We make laptop housings under contract and build our own fixtures. We need an air-operated press fixture that holds a thin aluminium keyboard deck on a small machining centre while its outline and edge chamfer are milled in one pass. Each machine loads a few hundred decks a day. The operator lays a deck in, presses it flat and clamps it by hand.

The cutter must travel round the whole edge without stopping, and its holder's nut runs close above the work. The deck must not be marked or bowed. Coolant and chips are everywhere. If the air fails, the work must stay held. The machine must know that the work is clamped before it starts.

The price is middling: a scrapped deck matters more than a cheap fixture. Our toolroom mills, turns, grinds, welds, saws and prints. Local firms cast, mould, harden, plate and cut sheet.

Positions are x, y from the deck's centre, in mm.

| Item | Target or limit |
|---|---|
| Volume | 50 a year |
| Deck | 384 × 268 × 0.5, up to 0.4 kg |
| Key openings | 16 square, pitch 19.25 × 19, x −161.25 to 166, y −80 to 15 |
| Wide openings, 16 high | y 15: x −34.5 to 77.75 and 119.5 to 154.75; y −80: x 61.75 to 97 |
| Touchpad opening | 130 × 80 at (−30, 75) |
| Rim left free | 2.5 mm above, 1 mm below |
| Cutting force | 200 N sideways, anywhere on the edge |
| Repeat position | ±0.1 mm |
| Air | 5 to 7 bar, 8 mm tube |
| Signals | 24 V, M12 12-pin |
| Table | DIN 650 T-slots, 14 wide, 80 pitch, along x |
| Envelope | 500 × 400 × 250 mm |
| Mass | 40 kg; 5 kg for anything lifted at each load |

The designer's answer:

**Holding a sheet whose whole edge is being cut**

The cutter needs the full perimeter, so nothing may grip the deck from outside. Clamps at the edge would have to be moved halfway through the cut. Vacuum leaves the edge free, but the webs between keys are only 3 mm wide and leave no room for seals, so the keyboard half would lie unheld. The deck's own openings remain. I clamp up through four key openings and the touchpad opening.

Clamp heads bearing straight on 0.5 mm webs would dent them. A lift-off pressure plate therefore covers the deck, and the heads pull on the plate. The nest below is 381 × 265, so the deck stands out 1.5 mm all round. The plate is 377 × 260, which leaves 3.5 to 4 mm of rim open above.

**How much pull, and where**

Each clamp is a bought cylinder, bore 40 with a 16 mm rod, that clamps as it retracts. Its area is π/4 × (40² − 16²) = 1,056 mm², which gives 528 N at 5 bar, 633 N at 6 and about 740 N at 7.

At 5 bar, five clamps less a tenth for seal drag press with 2,375 N. With friction of 0.2 on the nest face alone, that holds 475 N against the 200 N cut. The worst place is the left corner on the touchpad side, 263 mm from the clamps' centre, where the cut can twist the deck with 53 N m. Friction can resist about 475 N × 0.13 m = 62 N m of twist alone. Force and twist together use all of it, so the pad's face must carry a share. The locators would stop a slip, but could dent the edge of the 0.5 mm sheet.

**Getting a head through a key opening**

A head must pass the plate, turn across it and pull. Loose washers and nuts would be slow. A cylinder that goes on rising as it turns would lift the head further, and so need a longer thin neck below it. I choose the plane-rotary kind: it lifts first, then turns 90° at one height. Of its 5 mm stroke, 4 mm is lift and 1 mm stays in reserve.

The turn does no work on the deck. The piston gives 633 N × 32 mm / 2π = 3.2 N m before friction, against seal drag only.

Each head is 11 × 6.5 mm and passes an 8.5 × 13 slot with 1 mm a side. Turned across, it bears on about 12 mm², so 740 N gives some 60 MPa. Aluminium would wear under that several hundred times a day, so the slots are in hardened 16MnCr5 seats. The 42CrMo4 stud carries 740 N / 28 mm² = 26 MPa in its 6 mm neck. The two M3 screws at its foot carry more, 740 N / (2 × 5 mm²) = 74 MPa. A C45 holder keys each stud on the rod's flats, so the heads need no setting.

**Pressing the rim that the clamps can't reach**

The corners on the touchpad side lie about 120 mm from the nearest clamp. An 8 mm plate will bow there and let the rim lift. A stiffer plate means weight: 8 mm of steel alone is 6.2 kg, over the hand-lift limit.

I use 8 mm of 6061-T6 over 8 mm of phenolic laminate, with a 3.5 mm rubber cord in a groove near the edge. The cord stands 1 mm below the laminate and the soft facing is 0.5 mm thick, so the cord is squeezed 0.5 mm before the facing lands. I estimate 0.5 to 0.9 N per mm of rim, still to be tested.

**Finding the same place every time**

A round and a diamond locator stand in two key openings. They are 15.95 mm across in 16 mm, and the diamond bears along y only. Their tapered noses catch 4 mm of error, while the studs leave the deck at most 2 mm.

The plate has its own two guide pins, 6 mm taller than the raised heads. They enter their bushes before the heads reach the slots. Each pin fills only 2 mm of its bush, so a tilted plate doesn't jam.

**A frame with room underneath**

The cylinders are 70 mm long and hang under a carrier plate, away from the cutter. Clamping presses their bodies up against the carrier, so their screws carry only weight. The force closes through carrier, nest and plate, and the base sees only the cut and the weight.

Four 30 mm C45 pillars, 105 mm long, hold the carrier. Even taken as free at the top, they sway 200 × 105³ / (3 × 210,000 × 39,760 × 4) = 0.002 mm. A closed box would be as stiff but would trap chips and hide the fittings.

The three big plates are 6061-T6. In steel they would weigh over 60 kg. The base is 360 mm deep against the carrier's 300, so its four M12 bolts, 250 × 320 apart, are reached from above. Two tenons key it to the middle T-slot.

**Air that stays when the supply goes**

Air passes a regulator, a detented hand valve and a pilot-operated check valve that keeps the clamp air in. Pulling the knob clamps, so a knock can only release. During a cut that would free the work, and the switches would report it. The knob must therefore lock when pulled, until a catch is pressed. A vent button empties the trapped air for service.

Long galleries drilled in the carrier would have to dodge five 30 mm rod holes. Instead, a small manifold under the carrier's left end feeds ten 4 mm tubes, one to each port. Eight of them cross in a channel in the carrier's top, covered by the nest.

**What the machine is told**

Five cylinder switches show that each head has swung and come down. A pressure switch closes at 4 bar. An inductive sensor looks through the space-bar opening at a steel pin in the plate, so a missing or raised plate blocks the start. With no deck under the plate, all of these would still switch on. A second inductive sensor therefore looks up at the deck itself, from 0.2 mm below the solid sheet beside the touchpad opening. Without a deck, the nearest metal is the plate, over 8 mm away and beyond the sensor's 2 mm reach. The control must also see this sensor go off between decks, or a chip lying on it could pass for one.

Seven leads run in carrier grooves to a box with the M12 connector. The deck sensor stands near the box, and its lead crosses straight to it under the carrier.

**Making fifty a year**

At this volume moulds and castings don't pay. Plates, laminate and manifold are milled. Pillars, studs, pins and bushes are turned, with grinding where a fit or length counts. The facing is cut from sheet and the regulator's bracket is sawn from angle. Plates therefore have flat faces, round holes and pocket corners that a cutter can reach.

**Building and opening it**

The pillars go on the base. On the bench, the carrier receives its dowels, cylinders, manifold, sensors, tubes and leads, and is then lowered onto the pillars. Studs follow from above, then the nest with its pins and wipers.

The four upper M10 pillar screws lie outside the nest, so the whole top half lifts off with the nest in place. That is needed to change a cylinder, because its 75 mm screws can't be drawn out in the 35 mm below it. I accept this to keep the fixture low.

**Check against the brief**

- Volume: met; no made piece needs a mould or die.
- Deck and openings: met; the tightest stud has 1.25 mm to the edge of its opening. The nest carries the 0.4 kg.
- Free rim: met; 3.5 mm above, about 3 mm with the plate skewed on its pins, and 1.4 mm or more below.
- Holder's nut: not shown. The plate stands 16.5 mm above the deck, its top 4.8 mm bevelled, and the clamp heads reach 21.5 mm, the nearest 20.5 mm in from the deck's edge. The buyer must give the nut's diameter and its height above the work; if it fouls, the plate needs a wider bevel or less height.
- Coolant and chips: not shown. The electrical parts are IP67 and a wiper shuts the nest round each stud, but seals and tubes must be checked against the coolant used, and a way found to clear chips from the nest before each deck.
- A few hundred decks a day: not shown; the fatigue of the studs and their M3 screws must be worked out for the larger cylinders' pull.
- Cutting force: not yet met; to be tested, under coolant. At 5 bar, friction on the nest alone just fails to cover the left corners, and the pad's face must help; at the 4 bar switch point it must do more. The cylinders need a larger bore, worked out at that switch point from friction measured wet; their wider bodies will crowd the tubes, and the manifold must move to clear the left one.
- Air failure: not yet met. The check valve shuts the clamp air in; how long the seals keep it there is to be tested. A burst clamp tube would still let go, and so would a knock on the knob. Each clamp port needs its own pilot-operated check valve with a vent, for which room must be found.
- Repeat position: not shown. With the two locating openings at size it is about ±0.06 mm at the far corner; openings more than 0.03 mm oversize would miss it. The buyer must state their tolerance, and the locators be sized to it.
- Air, signals, table: met; cylinders, valves and tubes are rated 10 bar against 7, the inlet takes 8 mm tube, the bolt rows lie 4 × 80 mm apart, and the eight signals and the supply take 10 of the 12 pins.
- Envelope: met; 445 × 360 × 223 mm, with the knob pulled out.
- Mass: met; about 33 kg, and about 3.5 kg for the lifted plate.
- Marking and rim pressure: to be tested with the larger cylinders, which bow the plate more. The touchpad-side corners are the weak spot. The bow must be worked out first, and the plate's thickness set by it within the 5 kg.
- Price: not costed.

The model that follows still lacks three changes: the larger cylinders, a check valve at each clamp port and a knob that locks. All three hold up its release, as do the checks still open above. Next:

1. Measure the friction and size the clamps.
2. Lay out the ports and try them with one tube open.
3. Choose the locking hand valve.

design.py (build123d, millimetres) builds the pieces and their assembly, and ends with product, the parts list, where each made piece names the folder of its shop programs. Its other words: bodies: what moves as one, the first standing still; joins: how the copies of a body hold; joints: a tree, each at 0 in the pose drawn; after: joints that move first; holds_by: the pair that keeps a setting, or hand, or load; stops: copies that meet at the end of a range; loops: pins that close a linkage; cables: drawn only; order: each copy with the way it comes from, and how far; show: about six seconds of the product at work; stands: false if it is held, hung or bolted down; mounted: what a wall, door or bench holds; comes_out: pulls right out; along: threaded on before the wire is fixed; in_place: wound, tied or threaded where it sits; yearly: how many are made in a year; spec: the ratings, loads, sizes and flows of such a product; turn: leaves its place by turning; drives: what moves each axis; tools: tool points with their payload. Part 1 of 2:

FILE: design.py
"""Pneumatic milling fixture for a laptop keyboard deck.

The deck lies on the nest under a lift-off pressure plate. Five plane-rotary clamp cylinders hang under the carrier;
each turns a T-head across a slot in the plate and then pulls it down."""
import math

from build123d import *


# ---- Frame
BASE_W, BASE_T = 445, 20
CARRIER_W, CARRIER_T = 435, 25
BASE_D, CARRIER_D = 360, 300  # the base stands out in front and behind, so that a straight key reaches its bolts
FRAME_R, EDGE, LEAD_IN = 10, 1, 0.5
RELIEF_W, RELIEF_H, LAND_R = 89, 1.5, 5  # channel between the two lands of the table face
TABLE_BOLTS = [(x, y) for x in (-125, 125) for y in (-160, 160)]  # the machine's M12 bolts and ISO 7089 washers, in DIN 650 T-slots of 14 at 80 pitch
TENON_W, TENON_H, TENON_L = 20, 6, 45  # open slots for two DIN 6323 loose tenons 20 x 14, which key the base to the middle T-slot
DATUM_AT, DATUM_D = (-204, 90), 12  # the machine probes its zero in this bore, which is reamed with the dowel holes
PILLAR_D, PILLAR_L, PILLAR_X = 30, 105, 202.5
PILLAR_Y = 135
PILLARS = [(x, y) for x in (-PILLAR_X, PILLAR_X) for y in (-PILLAR_Y, PILLAR_Y)]
SPIGOT_SEAT_D, SPIGOT_SEAT_H, SPIGOT_H, SPIGOT_PLAY, PILLAR_THREAD = 18, 3, 2.5, 0.1, 22
PLAY = 0.05  # off a shaft's diameter
PRESS, BUSH_PRESS = 0.03, 0.04  # interference: twice the H7 tolerance of the hole

# ---- Threads: pitch and tap drill; clearance hole, counterbore and its depth for ISO 4762
G18 = 9.73  # G1/8 to ISO 228
PITCH = {3: 0.5, 4: 0.7, 5: 0.8, 6: 1, 8: 1.25, 10: 1.5, G18: 0.907}
FINE = 1  # pitch of the M8 and M12 threads on sensors and plugs
TAP_DRILL = {3: 2.5, 4: 3.3, 5: 4.2, 6: 5, 10: 8.5, G18: 8.8}
CLEAR = {3: 3.4, 4: 4.5, 5: 5.5, 6: 6.6, 8: 9, 10: 11, 12: 13.5}
COUNTERBORE = {4: (8, 5.5), 5: (9, 6), 6: (11, 8), 8: (13.5, 11), 10: (17.5, 11)}
DRILL_PAST = 4  # pitches of drilled hole under a blind thread
REAM_STOCK, REAM_PAST = 0.2, 1  # the drill before a reamer is smaller, and goes deeper

# ---- Nest, deck and pressure plate
NEST_W, NEST_T, UPPER_R = 381, 20, 5
NEST_D, PLATE_D = 265, 260  # depths
DECK_T, OVERHANG = 0.5, 1.5  # the deck stands out over the nest, so that the cutter runs in free air
DECK_W, DECK_D = NEST_W + 2 * OVERHANG, NEST_D + 2 * OVERHANG
PLATE_W, PLATE_T, PAD_T, BEVEL = 377, 8, 8, 4.8
FACING_T = 0.5
FACING_INSET = 7
# A rubber cord round the pad's rim is squeezed before the facing lands, and presses the deck's edge on the nest with 0.5 to 0.9 N a mm
CORD_D, CORD_GROOVE_W, CORD_GROOVE_H, CORD_INSET, CORD_R = 3.5, 4, 2.5, 4, 8
CORD_LINE = (PLATE_W - 2 * CORD_INSET, PLATE_D - 2 * CORD_INSET, CORD_R)
CARRIER_Z = BASE_T + PILLAR_L
NEST_Z = CARRIER_Z + CARRIER_T
DECK_Z = NEST_Z + NEST_T
FACING_Z = DECK_Z + DECK_T
PAD_Z = FACING_Z + FACING_T
PLATE_Z = PAD_Z + PAD_T
TOP_Z = PLATE_Z + PLATE_T

# ---- The deck's own openings, through which heads, pins and sensor work
KEY_W, KEY_R, KEY_PITCH, KEY_COLUMNS = 16, 2, 19.25, range(-9, 9)
KEY_ROWS = [15 - 19 * row for row in range(6)]
WIDE_KEYS = [(0, -2, 3), (0, 6, 7), (5, 3, 4)]  # row, first and last column of space bar, zero and backspace
TOUCHPAD_AT, TOUCHPAD = (-30, 75), (130, 80, 7)

# ---- Clamp axes: x, y, and the way that the port rib faces
TOUCHPAD_CLAMP_Y = 95
CLAMPS = [(-162, KEY_ROWS[0], 0), (-12, TOUCHPAD_CLAMP_Y, 0), (12, KEY_ROWS[-1], 180), (144, KEY_ROWS[0], 0), (166, KEY_ROWS[-1], 180)]
NUMBERS = range(1, len(CLAMPS) + 1)
AXES = [(x, y) for x, y, _ in CLAMPS]
KEY_X = {column: AXES[2][0] + column * KEY_PITCH for column in KEY_COLUMNS}

# ---- Plane-rotary clamp cylinder, 40 x 5; z = 0 is its mounting face, the port rib points to +y
BORE, STROKE, SWING = 40, 5, 90
BODY_W, BODY_L, BODY_CORNER = 53, 70, 3.5
RIB_TOP, RIB_FOOT, GROOVE_MOUTH, GROOVE_LIP, BACK_RECESS = 16, 22, 26, 29, 19  # widths across the body
RIB_H, GROOVE_D, GROOVE_Y, BACK_DEPTH = 4, 4, 23.2, 0.8
RIB_Y, GROOVE_X = BODY_W / 2 + RIB_H, (RIB_FOOT + GROOVE_MOUTH) / 4
ORIFICE_D, PORT_Z = 2.5, (-31, -59.5)  # two G1/8 side ports: clamp, release
GUIDE_SCREW_D, GUIDE_SCREW_Z = 6.5, -13
MOUNT_SQUARE, MOUNT_THREAD, PILOT_D, PILOT_H, PILOT_SEAT_H = 40, 13, 28, 3, 3.5
PORT_DEPTH, AIR_D, GUIDE_HEAD_L, GUIDE_THREAD_END = 7, 3, 6, 19
RESERVE = 1  # stroke left when the heads bear on the work
LIFT = STROKE - RESERVE
ROD_D, ROD_TOP, ROD_TAIL, ROD_SCREW, ROD_THREAD, ROD_FLATS = 16, 10, -50, 8, 17, 14
CAM_PIN_D, CAM_FLOOR_R, CAM_RISE, CAM_Z = 4, 5.5, 8, -45  # the helix turns the rod through SWING in CAM_RISE
CAM_LEAD = CAM_RISE * 360 / SWING
CHAMBER_TOP, CHAMBER_END, COVER_D, COVER_T, CIRCLIP_D, CIRCLIP_T = -29, -62, 42, 4.5, 44.5, 1.75
BUSH_OD, BUSH_TOP, BUSH_L = 20, -3, 18
GLAND_D, GLAND_H, WIPER_Z, ROD_SEAL_Z = 22, 4, -2, -27
PISTON_T, HUB_D, HUB_H, SKIRT_H = 20, 34, 6.5, 3
PISTON_Z = CHAMBER_END + RESERVE
PISTON_SEAL_Z, PISTON_SEAL_CORD, WEAR_RING_Z, WEAR_RING_H, MAGNET_H = -50.5, 3, -57, 3, 4
KEY_PIN_AT, KEY_PIN_L, KEY_PIN_OUT = (0, -14), 24, 16  # keeps the piston from turning, and stands clear of the rod seal's gland

# ---- Pull stud, its holder and its wear seat. The holder is centred and keyed on the rod's end and the stud is flanged to it, so nothing is set by hand
HEAD_D, HEAD_H, HEAD_R, HEAD_FLATS = 11, 5, 3, 6.5
NECK_D, NECK_L, SHOULDER_L, STUD_D, FLANGE_D, FLANGE_T = 6, 9, 4, 12, 26, 4
HOLDER_W, HOLDER_R, HOLDER_H, HOLDER_THREAD = 20, 9, 16, 8
ROD_SEAT_L, ROD_SEAT_W, ROD_SEAT_R, ROD_SEAT_H = ROD_D + PLAY, ROD_FLATS + 2 * PLAY, 3.5, 4  # the holder's pocket for the rod's end
STUD_SEAT_D, STUD_SEAT_H, STUD_SPIGOT_H, FLANGE_HOLES = 14, 3, 2, [(-10, 0), (10, 0)]
HOLDER_Z = CARRIER_Z + ROD_TOP
STUD_L = TOP_Z - HOLDER_Z - HOLDER_H  # from the head's bearing face to the flange's
STUD_SCREWS = [(x + u, y + v) for x, y in AXES for u, v in FLANGE_HOLES]
ROD_HOLE, FLANGE_ROOM, HEAD_HOLE, PAD_HOLE = 30, 13, 13, 14
WIPER_D, WIPER_CASE_H, WIPER_H, WIPER_SEAT_H = 18, 3.5, 5, 5.2  # a metal-cased wiper shuts the nest round each stud
DRAIN_W, DRAIN_L, DRAIN_H = 8, 30, 8  # lets off what seeps past it
SEAT_W, SEAT_L, SEAT_T, SEAT_R, SEAT_SCREW_Y = 18, 36, 5, 4, 12.5
SLOT_W, SLOT_L, SLOT_R, POCKET_PLAY = 8.5, 13, 3, 0.2  # the turned head passes with 1 mm a side
SEAT_SCREWS = [(x, y + side * SEAT_SCREW_Y) for x, y in AXES for side in (-1, 1)]

# ---- Handles
HANDLE_X, HANDLE_W, HANDLE_H, HANDLE_FOOT = 81, 20, 36, 15
HANDLE_POCKET_W, HANDLE_POCKET_Z = 11.5, 8
HANDLE_L, HANDLE_TOP, HANDLE_PITCH, HANDLE_GAP, HANDLE_GRIP = 108, 76, 90, 66, 9
HANDLE_SCREWS = [(x, y) for x in (-HANDLE_X, HANDLE_X) for y in (-HANDLE_PITCH / 2, HANDLE_PITCH / 2)]

# ---- Locating and fastening
GUIDES = [(side * KEY_X[-5], KEY_ROWS[-1]) for side in (1, -1)]  # behind the handles, through a key's opening and the backspace's
GUIDE_D, GUIDE_PLAY, GUIDE_BUSH_OD, GUIDE_BUSH_MOUTH, CENTRE_HOLE = 10, 0.2, 15, 1.5, 2.5
# A guide pin fills only the lowest 2 mm of its bush and is relieved above, so that a tilted plate can't wedge
GUIDE_LAND, GUIDE_NOSE = PLATE_Z + 2 - DECK_Z, [(7.8, 14), (7.8, 28), (6, 32)]  # diameters at heights above the nest
CENTRE_DEPTH = CENTRE_HOLE * math.cos(math.pi / 6)
LOCATORS = [(KEY_X[column], KEY_ROWS[-1]) for column in (-9, 6)]  # round and diamond, in two key openings
LOCATOR_D, LOCATOR_LAND, LOCATOR_TIP_D, LOCATOR_H = KEY_W, 1.5, 8, 8  # the nose catches 4 mm of error; the studs leave the deck 2
DIAMOND_LAND, DIAMOND_ANGLE, DIAMOND_R, LOCATOR_RELIEF = 4, 30, 0.5, 18
COLLAR, COLLAR_H, SINK, SINK_H = 3, 3, 4, 3.5  # collars of pins and bushes, and their recesses: how much wider than the seat, and how high
PIN_GRIP = NEST_T - SINK_H
PIN_SEAT_L, DIAMOND_Z = PIN_GRIP - 3 * LEAD_IN, PIN_GRIP - LEAD_IN
DOWELS, DOWEL_D, DOWEL_L, DOWEL_IN, KNOCK_OUT_D = [(-115, 122), (115, -122)], 8, 24, 12, 4
DOWEL_TIGHT, DOWEL_SLIP, DOWEL_ROOM = DOWEL_D - PRESS, DOWEL_D + PLAY, DOWEL_L - DOWEL_IN + 1
NEST_SCREWS = [(x, y) for x in (-172, 172) for y in (-110, 110)] + [(x, y) for x in (-57, 57) for y in (-88, 110)]
NEST_THREAD = 15
PAD_SCREWS = [(x, y) for x in (-170, -57, 57, 170) for y in (-114, 114)]

# ---- Air: a manifold under the carrier's left end carries check valve, hand valve, regulator and pressure switch
MANIFOLD_X, MANIFOLD_T, MANIFOLD_H, MANIFOLD_Y = -189, 28, 46, (-118, -5)  # x of its valve face
MANIFOLD_Z = CARRIER_Z - MANIFOLD_H
MANIFOLD_SCREWS = [(-209.5, y) for y in (-100, -20)]
VALVE_Y, VALVE_Z, CHECK_T, CHECK_L = -94, 101, 15, 48
VALVE_W, VALVE_L, VALVE_T, SPOOL_D, SPOOL_STEM, SPOOL_LAND = 40, 72, 24, 8, 4, 4
KNOB_D, KNOB_L, KNOB_SHANK = 25, 12, 25  # the shank leaves room for fingers and brings the knob out from under the carrier
VALVE_X = MANIFOLD_X + CHECK_T + VALVE_T / 2
# Valve face to VDI/VDE 3845 (NAMUR): ports 24 apart under O-rings 16 x 2, and two M5, 32 apart, in line with one port
NAMUR_PORTS, NAMUR_SCREWS, NAMUR_RING, RING_CORD, RING_SEAT_H, RING_ROOM = 24, 32, 16, 2, 1.6, 0.2
SPOOL_TRAVEL, SPOOL_PLAY = NAMUR_PORTS / 2, 0.02
VALVE_PORTS = [VALVE_Y + side * NAMUR_PORTS / 2 for side in (1, -1)]  # y of clamp and release
VALVE_SCREWS = [(VALVE_PORTS[0], VALVE_Z + side * NAMUR_SCREWS / 2) for side in (-1, 1)]  # y, z
GALLERY_X, GALLERY_L, GALLERY_Z = MANIFOLD_X - 10, 103, (VALVE_Z - 7, VALVE_Z + 7)  # clamp, release
FEED_D, FEEDS = 4, [(y, VALVE_Z + side * 5.5) for y, side in zip(VALVE_PORTS, (-1, 1))]  # from within each O-ring to its gallery
PIPE_THREAD, PIPE_PORT, PASSAGE_D = 6, 8, 5  # lengths of male and female G1/8
SWITCH_AT, SWITCH_D, SWITCH_L = (GALLERY_X, -102), 16, 30
SEAL_WASHER = (10.2, 14, 1.5)  # bore, outside, thickness to DIN 7603
SWITCH_Z, SWITCH_THREAD = MANIFOLD_Z - SEAL_WASHER[2], PIPE_THREAD + SEAL_WASHER[2]
BRACKET_X, BRACKET_Y, BRACKET_H, BRACKET_FLANGE, BRACKET_T = -191.5, (-62, 12), 30, 25, 4  # stock angle
LINE_Z = 61  # axis of regulator and supply tube
REGULATOR_Y, REGULATOR_W, REGULATOR_L, REGULATOR_H, REGULATOR_HOLES = -10, 20, 40, 26, 28
BONNET_H, REGULATOR_KNOB_H, GAUGE_D = 10, 12, 22
LINE_X = BRACKET_X - BRACKET_T - REGULATOR_W / 2
BRACKET_SCREWS = [(MANIFOLD_SCREWS[0][0], y) for y in (-56, -40)]
REGULATOR_SCREWS = [(REGULATOR_Y + side * REGULATOR_HOLES / 2, LINE_Z + 8) for side in (-1, 1)]  # y, z
TUBE_D, TUBE_BEND, TUBE_GRIP, FITTING_AF, FITTING_L = 8, 24, 14, 14, 20
ELBOW_DROP = VALVE_Z - VALVE_W / 2 - LINE_Z
ELBOW_REACH = VALVE_X - LINE_X - TUBE_BEND

# ---- Air: a tube of its own runs from the manifold to each side port. They cross in a channel in the carrier, away from the chips
BRANCH_D, BRANCH_BORE, BRANCH_BEND, BRANCH_GRIP = 4, 2.5, 12, 11
BANJO_D, BANJO_H, BANJO_AXIS, BANJO_ARM, COLLET_D, COLLET_L, OUTLET_THREAD, OUTLET_PORT = 13, 15, 8, 18, 8.5, 14, 4, 6
BANJO_TURNS = (180, 0, 0, 0, 0)  # the first cylinder's tubes leave to its other side
RUN_OUT, RISER_X = (33, 39), -160  # how far beside its cylinder the clamp and the release tube run; where they all rise
LANE_Y, LANE_PITCH, LANE_ORDER = -16, 5, (4, 2, 5, 3)
LANES = {(n, line): LANE_Y - (2 * k + line) * LANE_PITCH for k, n in enumerate(LANE_ORDER) for line in (0, 1)}
OUTLETS = [(y, GALLERY_Z[line]) for (_, line), y in LANES.items()]  # y, z
WAY_W, WAY_R, WAY_END = 12, 8, 189  # grooves and windows in the carrier, all under the nest
TUBE_WAY_W, TUBE_WAY_H, RISER_W = 43, 9, 16
BRANCH_Z = NEST_Z - TUBE_WAY_H + BRANCH_D / 2 + 0.2

# ---- Signals: the leads run in grooves in the carrier to a box under its right end
LEAD_D, LEAD_BEND, LEAD_PITCH, LEAD_HOLE, LEAD_WAY_H, LEAD_WAY_W = 2.5, 8, 3, 11, 6, 24  # the holes pass a plug
LEAD_AT, LEAD_Z = (10.5, 27), NEST_Z - LEAD_WAY_H / 2  # where a lead rises over its cylinder, and how high they all lie
SLEEVE_D, SLEEVE_L = 7, 7  # the sleeves seal the leads' ends and relieve them
REED_L, REED_Z = 22, PISTON_Z + PISTON_T - HUB_H + MAGNET_H / 2  # level with the magnet of a piston that clamps
SENSOR_AT, SENSOR_D, SENSOR_L, SENSOR_HOLE, SENSOR_THREAD = (0, KEY_ROWS[0]), 8, 60, 8.5, 12  # looks through the space bar's opening
SENSOR_Z, TARGET_D, TARGET_L, TARGET_HOLE = DECK_Z - 0.2, 10, PLATE_T + PAD_T, 11  # its target is a steel dowel, flush with plate and pad
SWITCH_LEAD_AT, FAR_JOG, FAR_CROSS_X, NEAR_CROSS_X, DROP_X = (-181, -124), (-140, -123), 101, 30, 185.5
BOX_X, BOX_Y, BOX_W, BOX_H, SOCKET_Y, SOCKET_D, SOCKET_H = 205.5, (-30, 118), 24, 18, -5, 12, 13  # M12 to IEC 61076-2-101
BOX_PORTS = [15 + 12 * k for k in range(8)]  # y of its M8 sockets to IEC 61076-2-104
DECK_SENSOR_AT = (150, BOX_PORTS[-1])  # looks up at the deck's solid sheet, in line with its port of the box
SENSORS = [SENSOR_AT, DECK_SENSOR_AT]
BOX_SCREWS, BOX_THREAD = [(BOX_X, BOX_Y[0] + 7), (BOX_X, BOX_Y[1] - 7)], 10
PLUG_D, PLUG_L, PLUG_THREAD = 10, 21, 5
BOX_Z = CARRIER_Z - BOX_H

BOTTOM = (Align.CENTER, Align.CENTER, Align.MIN)
TOP = (Align.CENTER, Align.CENTER, Align.MAX)


def on_cylinders(*points):
    """Where points of a cylinder's mounting face lie on the carrier, cylinder by cylinder."""
    return [(x + u * way, y + v * way) for x, y, turn in CLAMPS for way in [-1 if turn else 1] for u, v in points]


MOUNT_HOLES = [(x * MOUNT_SQUARE / 2, y * MOUNT_SQUARE / 2) for x in (-1, 1) for y in (-1, 1)]
CYLINDER_SCREWS = on_cylinders(*MOUNT_HOLES)
DRAINS = [(axis, end, DRAIN_W) for axis, end in zip(AXES, on_cylinders((DRAIN_L, 0)))]


def beside_port(n, distance):
    """The point so far along the arm of cylinder n's port elbows."""
    return on_cylinders((-distance if BANJO_TURNS[n - 1] else distance, RIB_Y + BANJO_AXIS))[n - 1]


def branch_route(n, line):
    """Corners of the clamp (0) or release (1) tube, from the manifold to cylinder n."""
    low, port, (end, y), (x, _) = GALLERY_Z[line], CARRIER_Z + PORT_Z[line], beside_port(n, BANJO_ARM - BRANCH_GRIP), beside_port(n, RUN_OUT[line])
    if n not in LANE_ORDER:
        way = [(GALLERY_X, MANIFOLD_Y[1] + COLLET_L - BRANCH_GRIP, low), (GALLERY_X, y, low), (GALLERY_X, y, port)]
        return [*dict.fromkeys(way), (end, y, port)]
    lane = LANES[n, line]
    return [(MANIFOLD_X + COLLET_L - BRANCH_GRIP, lane, low), (RISER_X, lane, low), (RISER_X, lane, BRANCH_Z),
            (x, lane, BRANCH_Z), (x, lane, port), (x, y, port), (end, y, port)]


def drop_window(n):
    """The slot through which cylinder n's two tubes leave the channel."""
    first, last = sorted(beside_port(n, out)[0] for out in RUN_OUT)
    y = (LANES[n, 0] + LANES[n, 1]) / 2
    return (first - BRANCH_BEND + 2, y), (last - 1, y), WAY_W


def pocket(x0, x1, y, width, depth):
    return ((x0 + x1) / 2, y), x1 - x0, width, depth


# Ways for tubes and leads. A slot is its two centres and its width; a pocket is its middle, length, width and depth
LEAD_HOLES = on_cylinders(LEAD_AT)
LEAD_LANES = [LEAD_HOLES[3][1] + k * LEAD_PITCH for k in range(7)]
SENSOR_LEAD_AT, FAR_Y = (SENSOR_AT[0], LEAD_LANES[5]), LEAD_HOLES[2][1]
ALL_LEAD_HOLES = [*LEAD_HOLES, SWITCH_LEAD_AT, SENSOR_LEAD_AT]
CARRIER_POCKETS = [pocket(RISER_X - WAY_W, WAY_END, sum(LANES.values()) / len(LANES), TUBE_WAY_W, TUBE_WAY_H),
                   pocket(AXES[0][0], WAY_END, LEAD_LANES[3], LEAD_WAY_W, LEAD_WAY_H)]
LEAD_ROUTES = [[SWITCH_LEAD_AT, (FAR_JOG[0], SWITCH_LEAD_AT[1]), (FAR_JOG[1], FAR_Y), LEAD_HOLES[4]],
               [(FAR_CROSS_X, FAR_Y), (FAR_CROSS_X, LEAD_LANES[3])],
               [LEAD_HOLES[1], (NEAR_CROSS_X, LEAD_HOLES[1][1]), (NEAR_CROSS_X, LEAD_LANES[3])]]
WINDOWS = [((RISER_X + BRANCH_D, max(LANES.values())), (RISER_X + BRANCH_D, min(LANES.values())), RISER_W), *[drop_window(n) for n in LANE_ORDER],
           ((DROP_X - LEAD_PITCH, LEAD_LANES[0]), (DROP_X - LEAD_PITCH, LEAD_LANES[-1]), WAY_W)]


def from_above(places, z):
    return Locations(*[Location((x, y, z)) for x, y in places])


def from_below(places, z=0):
    return Locations(*[Location((x, y, z), (180, 0, 0)) for x, y in places])


def drilled_depth(size, thread):
    return round(thread + DRILL_PAST * PITCH[size], 1)


def tapped_hole(size, thread):
    Hole(size / 2, thread)
    Hole(TAP_DRILL[size] / 2, drilled_depth(size, thread))


def screw_hole(size, depth):
    CounterBoreHole(CLEAR[size] / 2, COUNTERBORE[size][0] / 2, COUNTERBORE[size][1], depth)


def seat_hole(d, depth):
    Hole(d / 2, depth)
    Cone(d / 2, d / 2 + LEAD_IN, LEAD_IN, align=TOP, mode=Mode.SUBTRACT)


def reamed_hole(d, depth):
    seat_hole(d, depth)
    Hole((d - REAM_STOCK) / 2, depth + REAM_PAST)


def cut_slots(slots, z, depth):
    """Straight slots with round ends, cut down from z."""
    for start, end, width in slots:
        outline = Wire.make_polygon([start, end], close=False).offset_2d(width / 2)
        extrude(Pos(Z=z) * Face(outline), depth, dir=(0, 0, -1), mode=Mode.SUBTRACT)


def half_section(*points):
    """A closed outline of (radius, z), to be revolved about z."""
    return Plane.XZ * Face(Wire.make_polygon([(r, z, 0) for r, z in points]))


def hexagon(across_flats, z=0):
    corners = [Vector(across_flats / math.sqrt(3), 0, 0).rotate(Axis.Z, 30 + 60 * k) + Vector(0, 0, z) for k in range(6)]
    return Face(Wire.make_polygon(corners))


def base_land(side):
    """One of the two lands that bear on the machine's table."""
    with BuildSketch() as land:
        with Locations((side * (BASE_W + RELIEF_W) / 4, 0)):
            Rectangle((BASE_W - RELIEF_W) / 2, BASE_D)
        fillet(land.vertices().filter_by(lambda v: abs(v.X) > RELIEF_W), FRAME_R)
        fillet(land.vertices().filter_by(lambda v: abs(v.X) < RELIEF_W), LAND_R)
    return land.face()


# ================================================================ Made pieces

def make_base_plate():
    with BuildPart() as base:
        with BuildSketch(Plane.XY.offset(RELIEF_H)):
            RectangleRounded(BASE_W, BASE_D, FRAME_R)
        extrude(amount=BASE_T - RELIEF_H)
        extrude([base_land(-1), base_land(1)], RELIEF_H, dir=(0, 0, 1))
        chamfer(base.edges().group_by(Axis.Z)[0] + base.edges().group_by(Axis.Z)[-1], EDGE)
        with from_below(PILLARS):
            screw_hole(10, BASE_T)
        with from_above(PILLARS, BASE_T):
            seat_hole(SPIGOT_SEAT_D, SPIGOT_SEAT_H)
        with from_above(TABLE_BOLTS, BASE_T):
            Hole(CLEAR[12] / 2, BASE_T)
        cut_slots([((side * (BASE_W / 2 - TENON_L), 0), (side * BASE_W / 2, 0), TENON_W) for side in (-1, 1)], TENON_H, TENON_H)
    return base.part


def make_pillar():
    with BuildPart() as pillar:
        Cylinder(PILLAR_D / 2, PILLAR_L, align=BOTTOM)
        chamfer(pillar.edges().filter_by(GeomType.CIRCLE), LEAD_IN)
        with Locations((0, 0, -SPIGOT_H)):
            Cylinder((SPIGOT_SEAT_D - SPIGOT_PLAY) / 2, PILLAR_L + 2 * SPIGOT_H, align=BOTTOM)
        ends = pillar.edges().filter_by(GeomType.CIRCLE).sort_by(Axis.Z)
        chamfer([ends[0], ends[-1]], LEAD_IN)
        with from_below([(0, 0)], -SPIGOT_H):
            tapped_hole(10, PILLAR_THREAD)
        with from_above([(0, 0)], PILLAR_L + SPIGOT_H):
            tapped_hole(10, PILLAR_THREAD)
    return pillar.part


def make_carrier_plate():
    with BuildPart() as carrier:
        with BuildSketch():
            RectangleRounded(CARRIER_W, CARRIER_D, FRAME_R)
        extrude(amount=CARRIER_T)
        chamfer(carrier.edges().filter_by(Plane.XY), EDGE)
        # Ways for tubes and leads
        for middle, length, width, depth in CARRIER_POCKETS:
            with BuildSketch(Plane.XY.offset(CARRIER_T)):
                with Locations(middle):
                    RectangleRounded(length, width, WAY_R)
            extrude(amount=-depth, mode=Mode.SUBTRACT)
        cut_slots([(start, end, WAY_W) for route in LEAD_ROUTES for start, end in zip(route, route[1:])], CARRIER_T, LEAD_WAY_H)
        cut_slots(WINDOWS, CARRIER_T, CARRIER_T)
        with from_above(ALL_LEAD_HOLES, CARRIER_T):
            Hole(LEAD_HOLE / 2, CARRIER_T)
        # Pillars
        with from_above(PILLARS, CARRIER_T):
            screw_hole(10, CARRIER_T)
        with from_below(PILLARS):
            seat_hole(SPIGOT_SEAT_D, SPIGOT_SEAT_H)
        # Cylinders
        with from_above(AXES, CARRIER_T):
            Hole(ROD_HOLE / 2, CARRIER_T - PILOT_SEAT_H)
        with from_below(AXES):
            seat_hole(PILOT_D, PILOT_SEAT_H)
        cut_slots(DRAINS, DRAIN_H, DRAIN_H)
        with from_below(CYLINDER_SCREWS):
            tapped_hole(5, MOUNT_THREAD)
        # Manifold, sensor box and inductive sensors
        with from_above(MANIFOLD_SCREWS, CARRIER_T):
            screw_hole(5, CARRIER_T)
        with from_below(BOX_SCREWS):
            tapped_hole(4, BOX_THREAD)
        with from_above(SENSORS, CARRIER_T):
            CounterBoreHole(SENSOR_D / 2, SENSOR_HOLE / 2, CARRIER_T - SENSOR_THREAD, CARRIER_T)  # M8 x 1
        # Nest
        with from_above(NEST_SCREWS, CARRIER_T):
            tapped_hole(6, NEST_THREAD)
        with from_above(DOWELS, CARRIER_T):
            reamed_hole(DOWEL_TIGHT, DOWEL_IN)
            Hole(KNOCK_OUT_D / 2, CARRIER_T)
        with from_above([DATUM_AT], CARRIER_T):
            seat_hole(DATUM_D, CARRIER_T)
    return carrier.part


def make_nest_plate():
    """Its face is flat, and backs the deck at the rim, under the key webs and round every stud."""
    with BuildPart() as nest:
        with BuildSketch():
            RectangleRounded(NEST_W, NEST_D, UPPER_R)
        extrude(amount=NEST_T)
        chamfer(nest.edges().group_by(Axis.Z)[0], EDGE)
        chamfer(nest.edges().group_by(Axis.Z)[-1], LEAD_IN)
        with from_below(AXES):
            CounterBoreHole(HEAD_HOLE / 2, ROD_HOLE / 2, FLANGE_ROOM, NEST_T)
        with from_above(AXES, NEST_T):
            seat_hole(WIPER_D, WIPER_SEAT_H)
        with from_above(SENSORS, NEST_T):
            Hole(SENSOR_HOLE / 2, NEST_T)
        with from_above(NEST_SCREWS, NEST_T):
            screw_hole(6, NEST_T)
        with from_below(DOWELS):
            reamed_hole(DOWEL_SLIP, DOWEL_ROOM)  # blind, so that the dowels are shut in
        # The pins are pressed in from below, and the carrier shuts in their collars
        for places, d in ((GUIDES, GUIDE_D), (LOCATORS, LOCATOR_D)):
            with from_below(places):
                Hole((d + SINK) / 2, SINK_H)
            with from_below(places, SINK_H):
                seat_hole(d, PIN_GRIP)
    return nest.part


def make_pressure_plate():
    with BuildPart() as plate:
        with BuildSketch():
            RectangleRounded(PLATE_W, PLATE_D, UPPER_R)
        extrude(amount=PLATE_T)
        chamfer(plate.edges().group_by(Axis.Z)[-1], BEVEL)  # clears the nut of the cutter's holder
        with BuildSketch(Plane.XY.offset(PLATE_T)):
            with Locations(*AXES):
                RectangleRounded(SEAT_W, SEAT_L, SEAT_R)
        extrude(amount=-SEAT_T, mode=Mode.SUBTRACT)
        with from_below(AXES):
            Hole(HEAD_HOLE / 2, PLATE_T)
        with from_below(SEAT_SCREWS):
            Hole(CLEAR[4] / 2, PLATE_T)
        with from_below(HANDLE_SCREWS):
            Hole(CLEAR[6] / 2, PLATE_T)
        with from_below(PAD_SCREWS):
            Hole(4 / 2, PLATE_T)  # M4
        with from_below([SENSOR_AT]):
            seat_hole(TARGET_D - PRESS, PLATE_T)
        with from_below(GUIDES):
            seat_hole(GUIDE_BUSH_OD, PLATE_T)
    return plate.part


def make_pressure_pad():
    with BuildPart() as pad:
        with BuildSketch():
            RectangleRounded(PLATE_W, PLATE_D, UPPER_R)
        extrude(amount=PAD_T)
        with BuildSketch():
            for side, mode in ((1, Mode.ADD), (-1, Mode.SUBTRACT)):
                RectangleRounded(CORD_LINE[0] + side * CORD_GROOVE_W, CORD_LINE[1] + side * CORD_GROOVE_W, CORD_R + side * CORD_GROOVE_W / 2, mode=mode)
        extrude(amount=CORD_GROOVE_H, mode=Mode.SUBTRACT)
        with from_below(AXES):
            Hole(PAD_HOLE / 2, PAD_T)
        with from_below([SENSOR_AT]):
            Hole(TARGET_HOLE / 2, PAD_T)
        with from_below(SEAT_SCREWS + PAD_SCREWS):
            screw_hole(4, PAD_T)
        with from_below(HANDLE_SCREWS):
            Hole(COUNTERBORE[6][0] / 2, PAD_T)
        with from_below(LOCATORS):
            Hole(LOCATOR_RELIEF / 2, PAD_T)
        with from_above(GUIDES, PAD_T):
            CounterBoreHole(HEAD_HOLE / 2, (GUIDE_BUSH_OD + SINK) / 2, SINK_H, PAD_T)  # shuts in the bush's collar
    return pad.part


FACING_SIZE = (PLATE_W - 2 * FACING_INSET, PLATE_D - 2 * FACING_INSET, CORD_R + CORD_INSET - FACING_INSET)
FACING_HOLES = [(AXES + HANDLE_SCREWS + GUIDES + [SENSOR_AT], PAD_HOLE), (LOCATORS, LOCATOR_RELIEF), (SEAT_SCREWS + PAD_SCREWS, COUNTERBORE[4][0])]


def make_facing():
    """Polyurethane skin under the pad, which keeps it from marking the deck."""
    with BuildPart() as facing:
        with BuildSketch():
            RectangleRounded(*FACING_SIZE)
            for places, d in FACING_HOLES:
                with Locations(*places):
                    Circle(d / 2, mode=Mode.SUBTRACT)
        extrude(amount=FACING_T)
    return facing.part


def make_wear_seat():
    with BuildPart() as seat:
        with BuildSketch():
            RectangleRounded(SEAT_W - POCKET_PLAY, SEAT_L - POCKET_PLAY, SEAT_R)
            RectangleRounded(SLOT_W, SLOT_L, SLOT_R, mode=Mode.SUBTRACT)
        extrude(amount=SEAT_T)
        chamfer(seat.edges().group_by(Axis.Z)[0], LEAD_IN)
        with from_below([(0, -SEAT_SCREW_Y), (0, SEAT_SCREW_Y)]):
            Hole(4 / 2, SEAT_T)  # M4
    return seat.part


def make_pull_stud():
    """z = 0 is the face that bears on the wear seat."""
    spigot, flange, tip = (STUD_SEAT_D - PLAY) / 2, FLANGE_T - STUD_L, -STUD_L - STUD_SPIGOT_H
    with BuildPart() as stud:
        revolve(half_section((0, tip), (spigot - LEAD_IN, tip), (spigot, tip + LEAD_IN), (spigot, -STUD_L), (FLANGE_D / 2, -STUD_L), (FLANGE_D / 2, flange),
                             (STUD_D / 2, flange), (STUD_D / 2, -NECK_L - SHOULDER_L), (NECK_D / 2, -NECK_L),
                             (NECK_D / 2, 0), (HEAD_D / 2, 0), (HEAD_D / 2, HEAD_H), (0, HEAD_H)), Axis.Z)
        fillet(stud.edges().group_by(Axis.Z)[-1], HEAD_R)
        with Locations((0, -(HEAD_FLATS + HEAD_D) / 2), (0, (HEAD_FLATS + HEAD_D) / 2)):
            Box(2 * HEAD_D, HEAD_D, HEAD_H, align=BOTTOM, mode=Mode.SUBTRACT)
        with from_above(FLANGE_HOLES, flange):
            Hole(CLEAR[3] / 2, FLANGE_T)
    return stud.part


def make_stud_holder():
    """z = 0 bears on the rod's end. The pocket below it keys on the rod's flats with its sides, and centres on the rod's round with its ends"""
    with BuildPart() as holder:
        with BuildSketch(Plane.XY.offset(-ROD_SEAT_H)):
            RectangleRounded(FLANGE_D, HOLDER_W, HOLDER_R)
        extrude(amount=ROD_SEAT_H + HOLDER_H)
        with BuildSketch():
            RectangleRounded(ROD_SEAT_L, ROD_SEAT_W, ROD_SEAT_R)
        extrude(amount=-ROD_SEAT_H, mode=Mode.SUBTRACT)
        chamfer(holder.faces().sort_by(Axis.Z)[0].inner_wires()[0].edges(), LEAD_IN)
        with from_above([(0, 0)], HOLDER_H):
            screw_hole(8, HOLDER_H)
            seat_hole(STUD_SEAT_D, STUD_SEAT_H)
        with from_above(FLANGE_HOLES, HOLDER_H):
            tapped_hole(3, HOLDER_THREAD)
    return holder.part


def collared_pin(d, play, land, nose):
    """Half section of a pin with a collar, a press seat, a land and a tapered nose; z = 0 is the collar's shoulder."""
    collar, seat, r = (d + COLLAR) / 2, (d + PRESS) / 2, (d - play) / 2
    return [(0, -COLLAR_H), (collar, -COLLAR_H), (collar, 0), (seat, 0), (seat, PIN_SEAT_L - 2 * LEAD_IN), (r, PIN_SEAT_L), (r, PIN_GRIP + land),
            *[(across / 2, PIN_GRIP + height) for across, height in nose], (0, PIN_GRIP + nose[-1][1])]


GUIDE_PIN = (GUIDE_D, GUIDE_PLAY, GUIDE_LAND, GUIDE_NOSE)
LOCATOR_PIN = (LOCATOR_D, PLAY, LOCATOR_LAND, [(LOCATOR_TIP_D, LOCATOR_H)])


def make_guide_pin():
    with BuildPart() as pin:
        revolve(half_section(*collared_pin(*GUIDE_PIN)), Axis.Z)
        with Locations((0, 0, PIN_GRIP + GUIDE_NOSE[-1][1])):
            Cone(0, CENTRE_HOLE / 2, CENTRE_DEPTH, align=TOP, mode=Mode.SUBTRACT)
    return pin.part


def make_round_locator():
    with BuildPart() as pin:
        revolve(half_section(*collared_pin(*LOCATOR_PIN)), Axis.Z)
    return pin.part


def diamond():
    """The rhombus that relieves the second locator, so that it bears along y only."""
    slope = math.tan(math.radians(DIAMOND_ANGLE))
    tip = math.sqrt((LOCATOR_D / 2) ** 2 - (DIAMOND_LAND / 2) ** 2) + DIAMOND_LAND / 2 / slope
    return [(0, tip), (tip * slope, 0), (0, -tip), (-tip * slope, 0)]


def make_diamond_locator():
    with BuildPart() as pin:
        revolve(half_section(*collared_pin(*LOCATOR_PIN)), Axis.Z)
        with BuildSketch(Plane.XY.offset(DIAMOND_Z)):
            Circle(LOCATOR_D)
            Polygon(*reversed(diamond()), align=None, mode=Mode.SUBTRACT)
        relief = extrude(amount=LOCATOR_H + LEAD_IN, mode=Mode.PRIVATE)
        add(relief.fillet(DIAMOND_R, relief.edges().filter_by(GeomType.LINE).group_by(Axis.Z)[0]), mode=Mode.SUBTRACT)
    return pin.part


def make_guide_bush():
    """z = 0 is the collar's shoulder, which stops under the pressure plate."""
    bore, outside, collar = GUIDE_D / 2, (GUIDE_BUSH_OD + BUSH_PRESS) / 2, (GUIDE_BUSH_OD + COLLAR) / 2
    with BuildPart() as bush:
        revolve(half_section((bore + GUIDE_BUSH_MOUTH, -COLLAR_H), (collar, -COLLAR_H), (collar, 0), (outside, 0), (outside, PLATE_T - 2 * LEAD_IN),
                             (outside - LEAD_IN, PLATE_T), (bore, PLATE_T), (bore, 0)), Axis.Z)
    return bush.part


def make_air_bracket():
    """Drawn heel down, about the heel: the web stands along z, the flange lies along x."""
    start, end = BRACKET_Y
    with BuildPart() as bracket:
        with BuildSketch(Plane.XZ.offset(-end)):
            Polygon((0, 0), (BRACKET_FLANGE, 0), (BRACKET_FLANGE, BRACKET_T), (BRACKET_T, BRACKET_T), (BRACKET_T, BRACKET_H), (0, BRACKET_H), align=None)
        extrude(amount=end - start)
        with from_below([(BRACKET_X - x, y) for x, y in BRACKET_SCREWS]):
            Hole(CLEAR[5] / 2, BRACKET_T)
        with BuildSketch(Plane.YZ):
            with Locations(*[(y, MANIFOLD_Z - z) for y, z in REGULATOR_SCREWS]):
                Circle(CLEAR[4] / 2)
        extrude(amount=BRACKET_T, mode=Mode.SUBTRACT)
    return bracket.part


# The manifold is drawn with its valve face up, at z = 0, and about the middle of that face
MANIFOLD_L = MANIFOLD_Y[1] - MANIFOLD_Y[0]
MANIFOLD_FRAME = Plane((MANIFOLD_X, sum(MANIFOLD_Y) / 2, MANIFOLD_Z + MANIFOLD_H / 2), x_dir=(0, 1, 0), z_dir=(1, 0, 0))
GALLERY_DEPTH = MANIFOLD_X - GALLERY_X


def on_manifold(x, y, z):
    return tuple(round(v, 3) for v in MANIFOLD_FRAME.to_local_coords(Vector(x, y, z)))


def on_valve_face(places):
    return [on_manifold(MANIFOLD_X, y, z)[:2] for y, z in places]


# Tapped holes in its edges: mouth, direction, thread, length of thread and drilled depth
MANIFOLD_EDGE_HOLES = [
    *[(on_manifold(GALLERY_X, MANIFOLD_Y[1], z), (-1, 0, 0), G18, PIPE_PORT, GALLERY_L) for z in GALLERY_Z],
    (on_manifold(*SWITCH_AT, MANIFOLD_Z), (0, 1, 0), G18, PIPE_PORT, GALLERY_Z[0] - MANIFOLD_Z),
    *[(on_manifold(x, y, z), (0, way, 0), 5, MOUNT_THREAD, drilled_depth(5, MOUNT_THREAD))
      for places, z, way in ((MANIFOLD_SCREWS, CARRIER_Z, -1), (BRACKET_SCREWS, MANIFOLD_Z, 1)) for x, y in places]]


def make_manifold():
    """Two galleries, clamp and release. Each has four outlets in the valve face and a fifth at its mouth"""
    with BuildPart() as manifold:
        with BuildSketch():
            RectangleRounded(MANIFOLD_L, MANIFOLD_H, EDGE)
        extrude(amount=-MANIFOLD_T)
        with from_above(on_valve_face(FEEDS), 0):
            Hole(FEED_D / 2, GALLERY_DEPTH)
        with from_above(on_valve_face(OUTLETS), 0):
            CounterBoreHole(TAP_DRILL[5] / 2, 5 / 2, OUTLET_PORT, GALLERY_DEPTH)  # M5
        with from_above(on_valve_face(VALVE_SCREWS), 0):
            tapped_hole(5, MOUNT_THREAD)
        for mouth, way, size, length, depth in MANIFOLD_EDGE_HOLES:
            with Locations(Plane(mouth, z_dir=-Vector(way))):
                CounterBoreHole(TAP_DRILL[size] / 2, size / 2, length, depth)
    return manifold.part


# ================================================================ The clamp cylinder, a bought unit

def make_cylinder_body():
    half, lip = BODY_W / 2, (GROOVE_LIP - GROOVE_MOUTH) / 2
    side = [(BACK_RECESS / 2 - BACK_DEPTH, BACK_DEPTH - half), (BACK_RECESS / 2, -half), (half - BODY_CORNER, -half), (half, BODY_CORNER - half),
            (half, half - BODY_CORNER), (half - BODY_CORNER, half), (GROOVE_LIP / 2, half), (GROOVE_MOUTH / 2, half - lip),
            (GROOVE_MOUTH / 2, GROOVE_Y), (RIB_FOOT / 2, GROOVE_Y), (RIB_FOOT / 2, half), (RIB_TOP / 2, RIB_Y)]
    rib = Plane.XZ.offset(-RIB_Y)
    with BuildPart() as body:
        with BuildSketch():
            Polygon(*side, *[(-x, y) for x, y in reversed(side)], align=None)
            with Locations(*[(way * GROOVE_X, GROOVE_Y) for way in (-1, 1)]):
                Circle(GROOVE_D / 2, mode=Mode.SUBTRACT)  # for position switches
        extrude(amount=-BODY_L)
        Cylinder((PILOT_D - PLAY) / 2, PILOT_H, align=BOTTOM)
        chamfer(body.edges().group_by(Axis.Z)[-1], LEAD_IN)
        # Rod way, bore, and the seats of cover and circlip
        rod_way, cover_end = ROD_D / 2 + 0.15, CHAMBER_END - COVER_T
        revolve(half_section((0, PILOT_H), (rod_way, PILOT_H), (rod_way, CHAMBER_TOP), (BORE / 2, CHAMBER_TOP), (BORE / 2, CHAMBER_END),
                             (COVER_D / 2, CHAMBER_END), (COVER_D / 2, -BODY_L), (0, -BODY_L)), Axis.Z, mode=Mode.SUBTRACT)
        for d, z, height in ((GLAND_D, WIPER_Z, GLAND_H), (BUSH_OD, BUSH_TOP - BUSH_L, BUSH_L), (GLAND_D, ROD_SEAL_Z, GLAND_H), (CIRCLIP_D, cover_end - CIRCLIP_T, CIRCLIP_T)):
            with Locations((0, 0, z)):
                Cylinder(d / 2, height, align=BOTTOM, mode=Mode.SUBTRACT)
        with from_below(MOUNT_HOLES, -BODY_L):
            screw_hole(5, BODY_L)
        with from_below([KEY_PIN_AT], CHAMBER_TOP):
            Hole(CAM_PIN_D / 2, KEY_PIN_L - KEY_PIN_OUT)
        # Side ports and guide screw
        for places, d, depth in ((PORT_Z, G18, PORT_DEPTH), (PORT_Z, ORIFICE_D, RIB_Y - BORE / 2 + 1), ([GUIDE_SCREW_Z], GUIDE_SCREW_D, GUIDE_HEAD_L),
                                 ([GUIDE_SCREW_Z], 5, GUIDE_THREAD_END + 1), ([GUIDE_SCREW_Z], CAM_PIN_D, RIB_Y)):
            with BuildSketch(rib):
                with Locations(*[(0, z) for z in places]):
                    Circle(d / 2)
            extrude(amount=depth, mode=Mode.SUBTRACT)
    return body.part


def make_piston_rod():
    """The L-shaped groove lets the rod slide or turn, never both; the two helical grooves turn it."""
    wide, deep = CAM_PIN_D + 0.2, ROD_D / 2 + 0.5 - CAM_FLOOR_R
    middle, corner = CAM_FLOOR_R + deep / 2, GUIDE_SCREW_Z - LIFT
    with BuildPart() as rod:
        with Locations((0, 0, ROD_TAIL)):
            Cylinder(ROD_D / 2, ROD_TOP - ROD_TAIL, align=BOTTOM)
        chamfer(rod.edges().filter_by(GeomType.CIRCLE), LEAD_IN)
        with Locations(*[(0, way * (ROD_FLATS + ROD_D) / 2, ROD_TOP) for way in (-1, 1)]):
            Box(ROD_D, ROD_D, STROKE, align=TOP, mode=Mode.SUBTRACT)
        with from_above([(0, 0)], ROD_TOP):
            Hole(ROD_SCREW / 2, ROD_THREAD)
        with BuildSketch(Plane.XZ.offset(-CAM_FLOOR_R)):
            with Locations((0, corner + STROKE / 2)):
                SlotCenterToCenter(STROKE, wide, rotation=90)
        extrude(amount=-deep, mode=Mode.SUBTRACT)
        with BuildSketch(Plane.XZ):
            with Locations((middle, corner)):
                Rectangle(deep, wide)
        revolve(axis=Axis.Z, revolution_arc=SWING, mode=Mode.SUBTRACT)
        with BuildSketch(Plane((CAM_FLOOR_R, 0, corner), z_dir=(1, 0, 0))):
            Circle(wide / 2 - 0.01)
        extrude(amount=deep, mode=Mode.SUBTRACT)
        for start in (0, 180):
            helix = Edge.make_helix(CAM_LEAD, CAM_RISE, middle, (0, 0, CAM_Z), lefthand=True).rotate(Axis.Z, start)
            with BuildSketch(Plane(helix @ 0, x_dir=Vector(1, 0, 0).rotate(Axis.Z, start), z_dir=helix % 0)):
                Rectangle(deep, wide)
            sweep(path=helix, is_frenet=True, mode=Mode.SUBTRACT)
            for angle, z in ((start, CAM_Z), (start - SWING, CAM_Z + CAM_RISE)):
                out = Vector(1, 0, 0).rotate(Axis.Z, angle)
                with BuildSketch(Plane(out * (CAM_FLOOR_R - 0.1) + Vector(0, 0, z), z_dir=out)):
                    Circle(wide / 2 + 0.05)
                extrude(amount=deep, mode=Mode.SUBTRACT)
    return rod.part


def make_piston():
    top, rim, hub = PISTON_Z + PISTON_T, BORE / 2 - 0.2, HUB_D / 2
    seal_root, seal_half = BORE / 2 - 0.85 * PISTON_SEAL_CORD, 0.6 * PISTON_SEAL_CORD
    with BuildPart() as piston:
        revolve(half_section((0, PISTON_Z), (hub, PISTON_Z), (hub, PISTON_Z + SKIRT_H), (rim, PISTON_Z + SKIRT_H),
                             (rim, WEAR_RING_Z), (BORE / 2 - 1.5, WEAR_RING_Z), (BORE / 2 - 1.5, WEAR_RING_Z + WEAR_RING_H), (rim, WEAR_RING_Z + WEAR_RING_H),
                             (rim, PISTON_SEAL_Z - seal_half), (seal_root, PISTON_SEAL_Z - seal_half), (seal_root, PISTON_SEAL_Z + seal_half), (rim, PISTON_SEAL_Z + seal_half),
                             (rim, top - HUB_H), (hub, top - HUB_H), (hub, top), (0, top)), Axis.Z)
        with from_above([(0, 0)], top):
            Hole((ROD_D + PLAY) / 2, top - ROD_TAIL + CAM_RISE + 0.5)
        with from_above([KEY_PIN_AT], top):
            Hole((CAM_PIN_D + 2 * PLAY) / 2, KEY_PIN_OUT + 0.5)
        with BuildSketch(Plane.YZ):
            with Locations((0, CAM_Z)):
                Circle(CAM_PIN_D / 2)
        extrude(amount=hub, both=True, mode=Mode.SUBTRACT)
    return piston.part


def make_ring(bore, outside, height):
    with BuildPart() as ring:
        Cylinder(outside / 2, height, align=BOTTOM)
        Hole(bore / 2)
    return ring.part


def make_o_ring(bore, cord):
    with BuildPart() as ring:
        Torus((bore + cord) / 2, cord / 2)
    return ring.part


def make_pin(d, length):
    with BuildPart() as pin:
        Cylinder(d / 2, length, align=BOTTOM)
        chamfer(pin.edges().filter_by(GeomType.CIRCLE), d / 10)
    return pin.part


def make_rod_bush():
    with BuildPart() as bush:
        Cylinder(BUSH_OD / 2, BUSH_L, align=TOP)
        Hole((ROD_D + PLAY) / 2)
        with BuildSketch(Plane.XZ):
            with Locations((0, GUIDE_SCREW_Z - BUSH_TOP)):
                Circle(CAM_PIN_D / 2)
        extrude(amount=-BUSH_OD, mode=Mode.SUBTRACT)
    return bush.part

def make_lip_seal():
    """A U-ring whose lips, at z = 0, press on rod and gland."""
    rod, gland = ROD_D / 2, GLAND_D / 2
    with BuildPart() as seal:
        revolve(half_section((rod - 0.2, 0.5), (rod + 0.6, 0), ((rod + gland) / 2, GLAND_H / 2), (gland - 0.6, 0), (gland + 0.2, 0.5),
                             (gland - 0.1, GLAND_H), (rod + 0.1, GLAND_H)), Axis.Z)
    return seal.part


def make_rear_cover():
    with BuildPart() as cover:
        Cylinder((COVER_D - PLAY) / 2, COVER_T, align=TOP)
        revolve(half_section((COVER_D / 2 - 1.6, -1), (COVER_D / 2, -1), (COVER_D / 2, 1 - COVER_T), (COVER_D / 2 - 1.6, 1 - COVER_T)), Axis.Z, mode=Mode.SUBTRACT)
    return cover.part


def make_circlip():
    with BuildPart() as clip:
        with BuildSketch():
            Circle(CIRCLIP_D / 2)
            with Locations((0, 0.8)):
                Circle(CIRCLIP_D / 2 - 3.4, mode=Mode.SUBTRACT)
            with Locations((-6, 17), (6, 17)):
                Circle(3.2)
                Circle(1.25, mode=Mode.SUBTRACT)
            with Locations((0, CIRCLIP_D / 2)):
                Rectangle(6.4, 20, mode=Mode.SUBTRACT)
        extrude(amount=CIRCLIP_T)
    return clip.part


def make_guide_screw():
    """z = 0 is its socket end; the hardened dog point runs in the rod's groove."""
    with BuildPart() as screw:
        Cylinder(GUIDE_SCREW_D / 2, GUIDE_HEAD_L, align=TOP)
        Cylinder(5 / 2, GUIDE_THREAD_END, align=TOP)  # M5
        Cylinder(CAM_PIN_D / 2, RIB_Y - CAM_FLOOR_R - 0.3, align=TOP)
        extrude(hexagon(4), 3.5, dir=(0, 0, -1), mode=Mode.SUBTRACT)
    return screw.part


# ================================================================ Air supply and sensors, bought

def namur_face(thickness, depth):
    """O-ring seats, ports and screw holes of a NAMUR face at z = 0."""
    half = NAMUR_PORTS / 2
    with from_above([(0, -half), (0, half)], 0):
        Hole((NAMUR_RING + 2 * RING_CORD + RING_ROOM) / 2, RING_SEAT_H)
        CounterBoreHole(PASSAGE_D / 2, NAMUR_RING / 2 - 1, 2 * RING_SEAT_H, depth)
    with from_above([(z - VALVE_Z, y - VALVE_Y) for y, z in VALVE_SCREWS], 0):
        Hole(CLEAR[5] / 2, thickness)


def make_valve_body():
    """5/2 spool valve; z = 0 is its NAMUR face. Along y: exhaust, release, supply, clamp, exhaust."""
    with BuildPart() as valve:
        Box(VALVE_W, VALVE_L, VALVE_T, align=TOP)
        chamfer(valve.edges().filter_by(Axis.Z), 2)
        with Locations(Location((0, 0, -VALVE_T / 2), (90, 0, 0))):
            Cylinder(SPOOL_D / 2, 5 * SPOOL_TRAVEL + SPOOL_LAND, mode=Mode.SUBTRACT)
            Cylinder((SPOOL_STEM + PLAY) / 2, VALVE_L, align=BOTTOM, mode=Mode.SUBTRACT)
        namur_face(VALVE_T, VALVE_T / 2)
        with Locations(*[Location((-VALVE_W / 2, y, -VALVE_T / 2), (0, -90, 0)) for y in (-NAMUR_PORTS, 0, NAMUR_PORTS)]):
            CounterBoreHole(PASSAGE_D / 2, G18 / 2, PIPE_PORT, VALVE_W / 2)
    return valve.part


def make_valve_spool():
    """Along z, knob uppermost. It clamps when it is pulled out, as drawn, so that a knock can only release."""
    shank = VALVE_L / 2 + SPOOL_TRAVEL + 1
    with BuildPart() as spool:
        with Locations((0, 0, shank + KNOB_SHANK)):
            Cylinder(KNOB_D / 2, KNOB_L, align=BOTTOM)
        fillet(spool.edges().filter_by(GeomType.CIRCLE), 3)
        with Locations((0, 0, shank)):
            Cylinder(SPOOL_D / 2, KNOB_SHANK, align=BOTTOM)
            Cylinder(SPOOL_STEM / 2, shank + 1.5 * SPOOL_TRAVEL, align=TOP)
        with Locations(*[(0, 0, k * SPOOL_TRAVEL) for k in (2.5, 0.5, -1.5)]):
            Cylinder((SPOOL_D - SPOOL_PLAY) / 2, SPOOL_LAND)
    return spool.part


def make_check_valve():
    """Lies between valve and manifold."""
    with BuildPart() as check:
        Box(VALVE_W, CHECK_L, CHECK_T, align=TOP)
        chamfer(check.edges().filter_by(Axis.Z), 2)
        namur_face(CHECK_T, CHECK_T)
        with Locations(Location((-VALVE_W / 2, -NAMUR_PORTS / 2, -CHECK_T / 2), (0, -90, 0))):
            Cylinder(3, 4, align=BOTTOM)
    return check.part


def make_port_elbow():
    """Banjo: G1/8 stud below z = 0, and a collet for the tube toward +x."""
    with BuildPart() as elbow:
        Cylinder(BANJO_D / 2, BANJO_H, align=BOTTOM)
        chamfer(elbow.edges().group_by(Axis.Z)[-1], EDGE)
        Cylinder(G18 / 2, PIPE_THREAD, align=TOP)
        with Locations(Location((BANJO_ARM, 0, BANJO_AXIS), (0, 90, 0))):
            Cylinder(COLLET_D / 2, BANJO_ARM, align=TOP)
            CounterBoreHole(AIR_D / 2, BRANCH_D / 2, BRANCH_GRIP, BANJO_ARM)
        with from_below([(0, 0)], -PIPE_THREAD):
            Hole(PASSAGE_D / 2, PIPE_THREAD + BANJO_AXIS + PASSAGE_D / 2)
        extrude(hexagon(4, BANJO_H), 3, dir=(0, 0, -1), mode=Mode.SUBTRACT)
    return elbow.part


def make_outlet(size, length, outside):
    """Round push-in fitting: its stud is below z = 0, and a key turns it by the hexagon in its bore."""
    with BuildPart() as fitting:
        Cylinder(outside / 2, COLLET_L, align=BOTTOM)
        chamfer(fitting.edges().group_by(Axis.Z)[-1], LEAD_IN)
        Cylinder(size / 2, length, align=TOP)
        with from_above([(0, 0)], COLLET_L):
            Hole(BRANCH_D / 2, BRANCH_GRIP)
        extrude(hexagon(BRANCH_BORE, COLLET_L), COLLET_L + length, dir=(0, 0, -1), mode=Mode.SUBTRACT)
    return fitting.part


def make_branch(n, line):
    with BuildPart() as tube:
        with BuildLine() as way:
            FilletPolyline(*branch_route(n, line), radius=BRANCH_BEND)
        path = way.wire()
        with BuildSketch(Plane(path @ 0, z_dir=path % 0)):
            Circle(BRANCH_D / 2)
            Circle(BRANCH_BORE / 2, mode=Mode.SUBTRACT)
        sweep(path=path)
    return tube.part


def make_push_in(length):
    """G1/8 stud below z = 0, and a collet for the tube above it."""
    with BuildPart() as fitting:
        Cylinder(G18 / 2, PIPE_THREAD, align=TOP)
        extrude(hexagon(FITTING_AF), 7, dir=(0, 0, 1))
        Cylinder(FITTING_AF / 2 - 0.25, length - 3, align=BOTTOM)
        Cylinder(TUBE_D / 2 + 1, length, align=BOTTOM)
        with from_above([(0, 0)], length):
            Cylinder(FITTING_AF / 2 - 0.5, 1.5, align=TOP)
            CounterBoreHole(PASSAGE_D / 2, TUBE_D / 2, TUBE_GRIP, length + PIPE_THREAD)
    return fitting.part


def make_elbow():
    """G1/8 stud above z = 0; the collet points to -x."""
    with BuildPart() as elbow:
        Cylinder(G18 / 2, PIPE_THREAD, align=BOTTOM)
        extrude(hexagon(FITTING_AF), 5, dir=(0, 0, -1))
        Cylinder(FITTING_AF / 2 - 1, ELBOW_DROP, align=TOP)
        with BuildSketch(Plane.YZ.offset(FITTING_AF / 2)):
            with Locations((0, -ELBOW_DROP)):
                Circle(FITTING_AF / 2 - 0.25)
        extrude(amount=-FITTING_AF / 2 - ELBOW_REACH)
        fillet(elbow.edges().group_by(Axis.X)[-1].filter_by(GeomType.CIRCLE), 2)
        with Locations(Location((-ELBOW_REACH, 0, -ELBOW_DROP), (0, -90, 0))):
            CounterBoreHole(PASSAGE_D / 2, TUBE_D / 2, TUBE_GRIP, ELBOW_REACH + PASSAGE_D / 2 + 0.5)
        with from_above([(0, 0)], PIPE_THREAD):
            Hole(PASSAGE_D / 2 - 0.25, PIPE_THREAD + ELBOW_DROP)
    return elbow.part


def make_throttle():
    """Exhaust throttle with silencer; G1/8 stud above z = 0."""
    with BuildPart() as throttle:
        Cylinder(G18 / 2, PIPE_THREAD, align=BOTTOM)
        extrude(hexagon(13), 5, dir=(0, 0, -1))
        Cylinder(5.5, 15, align=TOP)
        extrude(hexagon(8, -15), 3, dir=(0, 0, -1))
        Cylinder(2, 22, align=TOP)
        with Locations((0, 0, -22)):
            Cylinder(4.5, 4, align=TOP)
        with from_above([(0, 0)], PIPE_THREAD):
            Hole(PASSAGE_D / 2, PIPE_THREAD + 13)
        with Locations(Location((0, 0, -10), (0, 90, 0))):
            Hole(AIR_D / 2, 6)
    return throttle.part
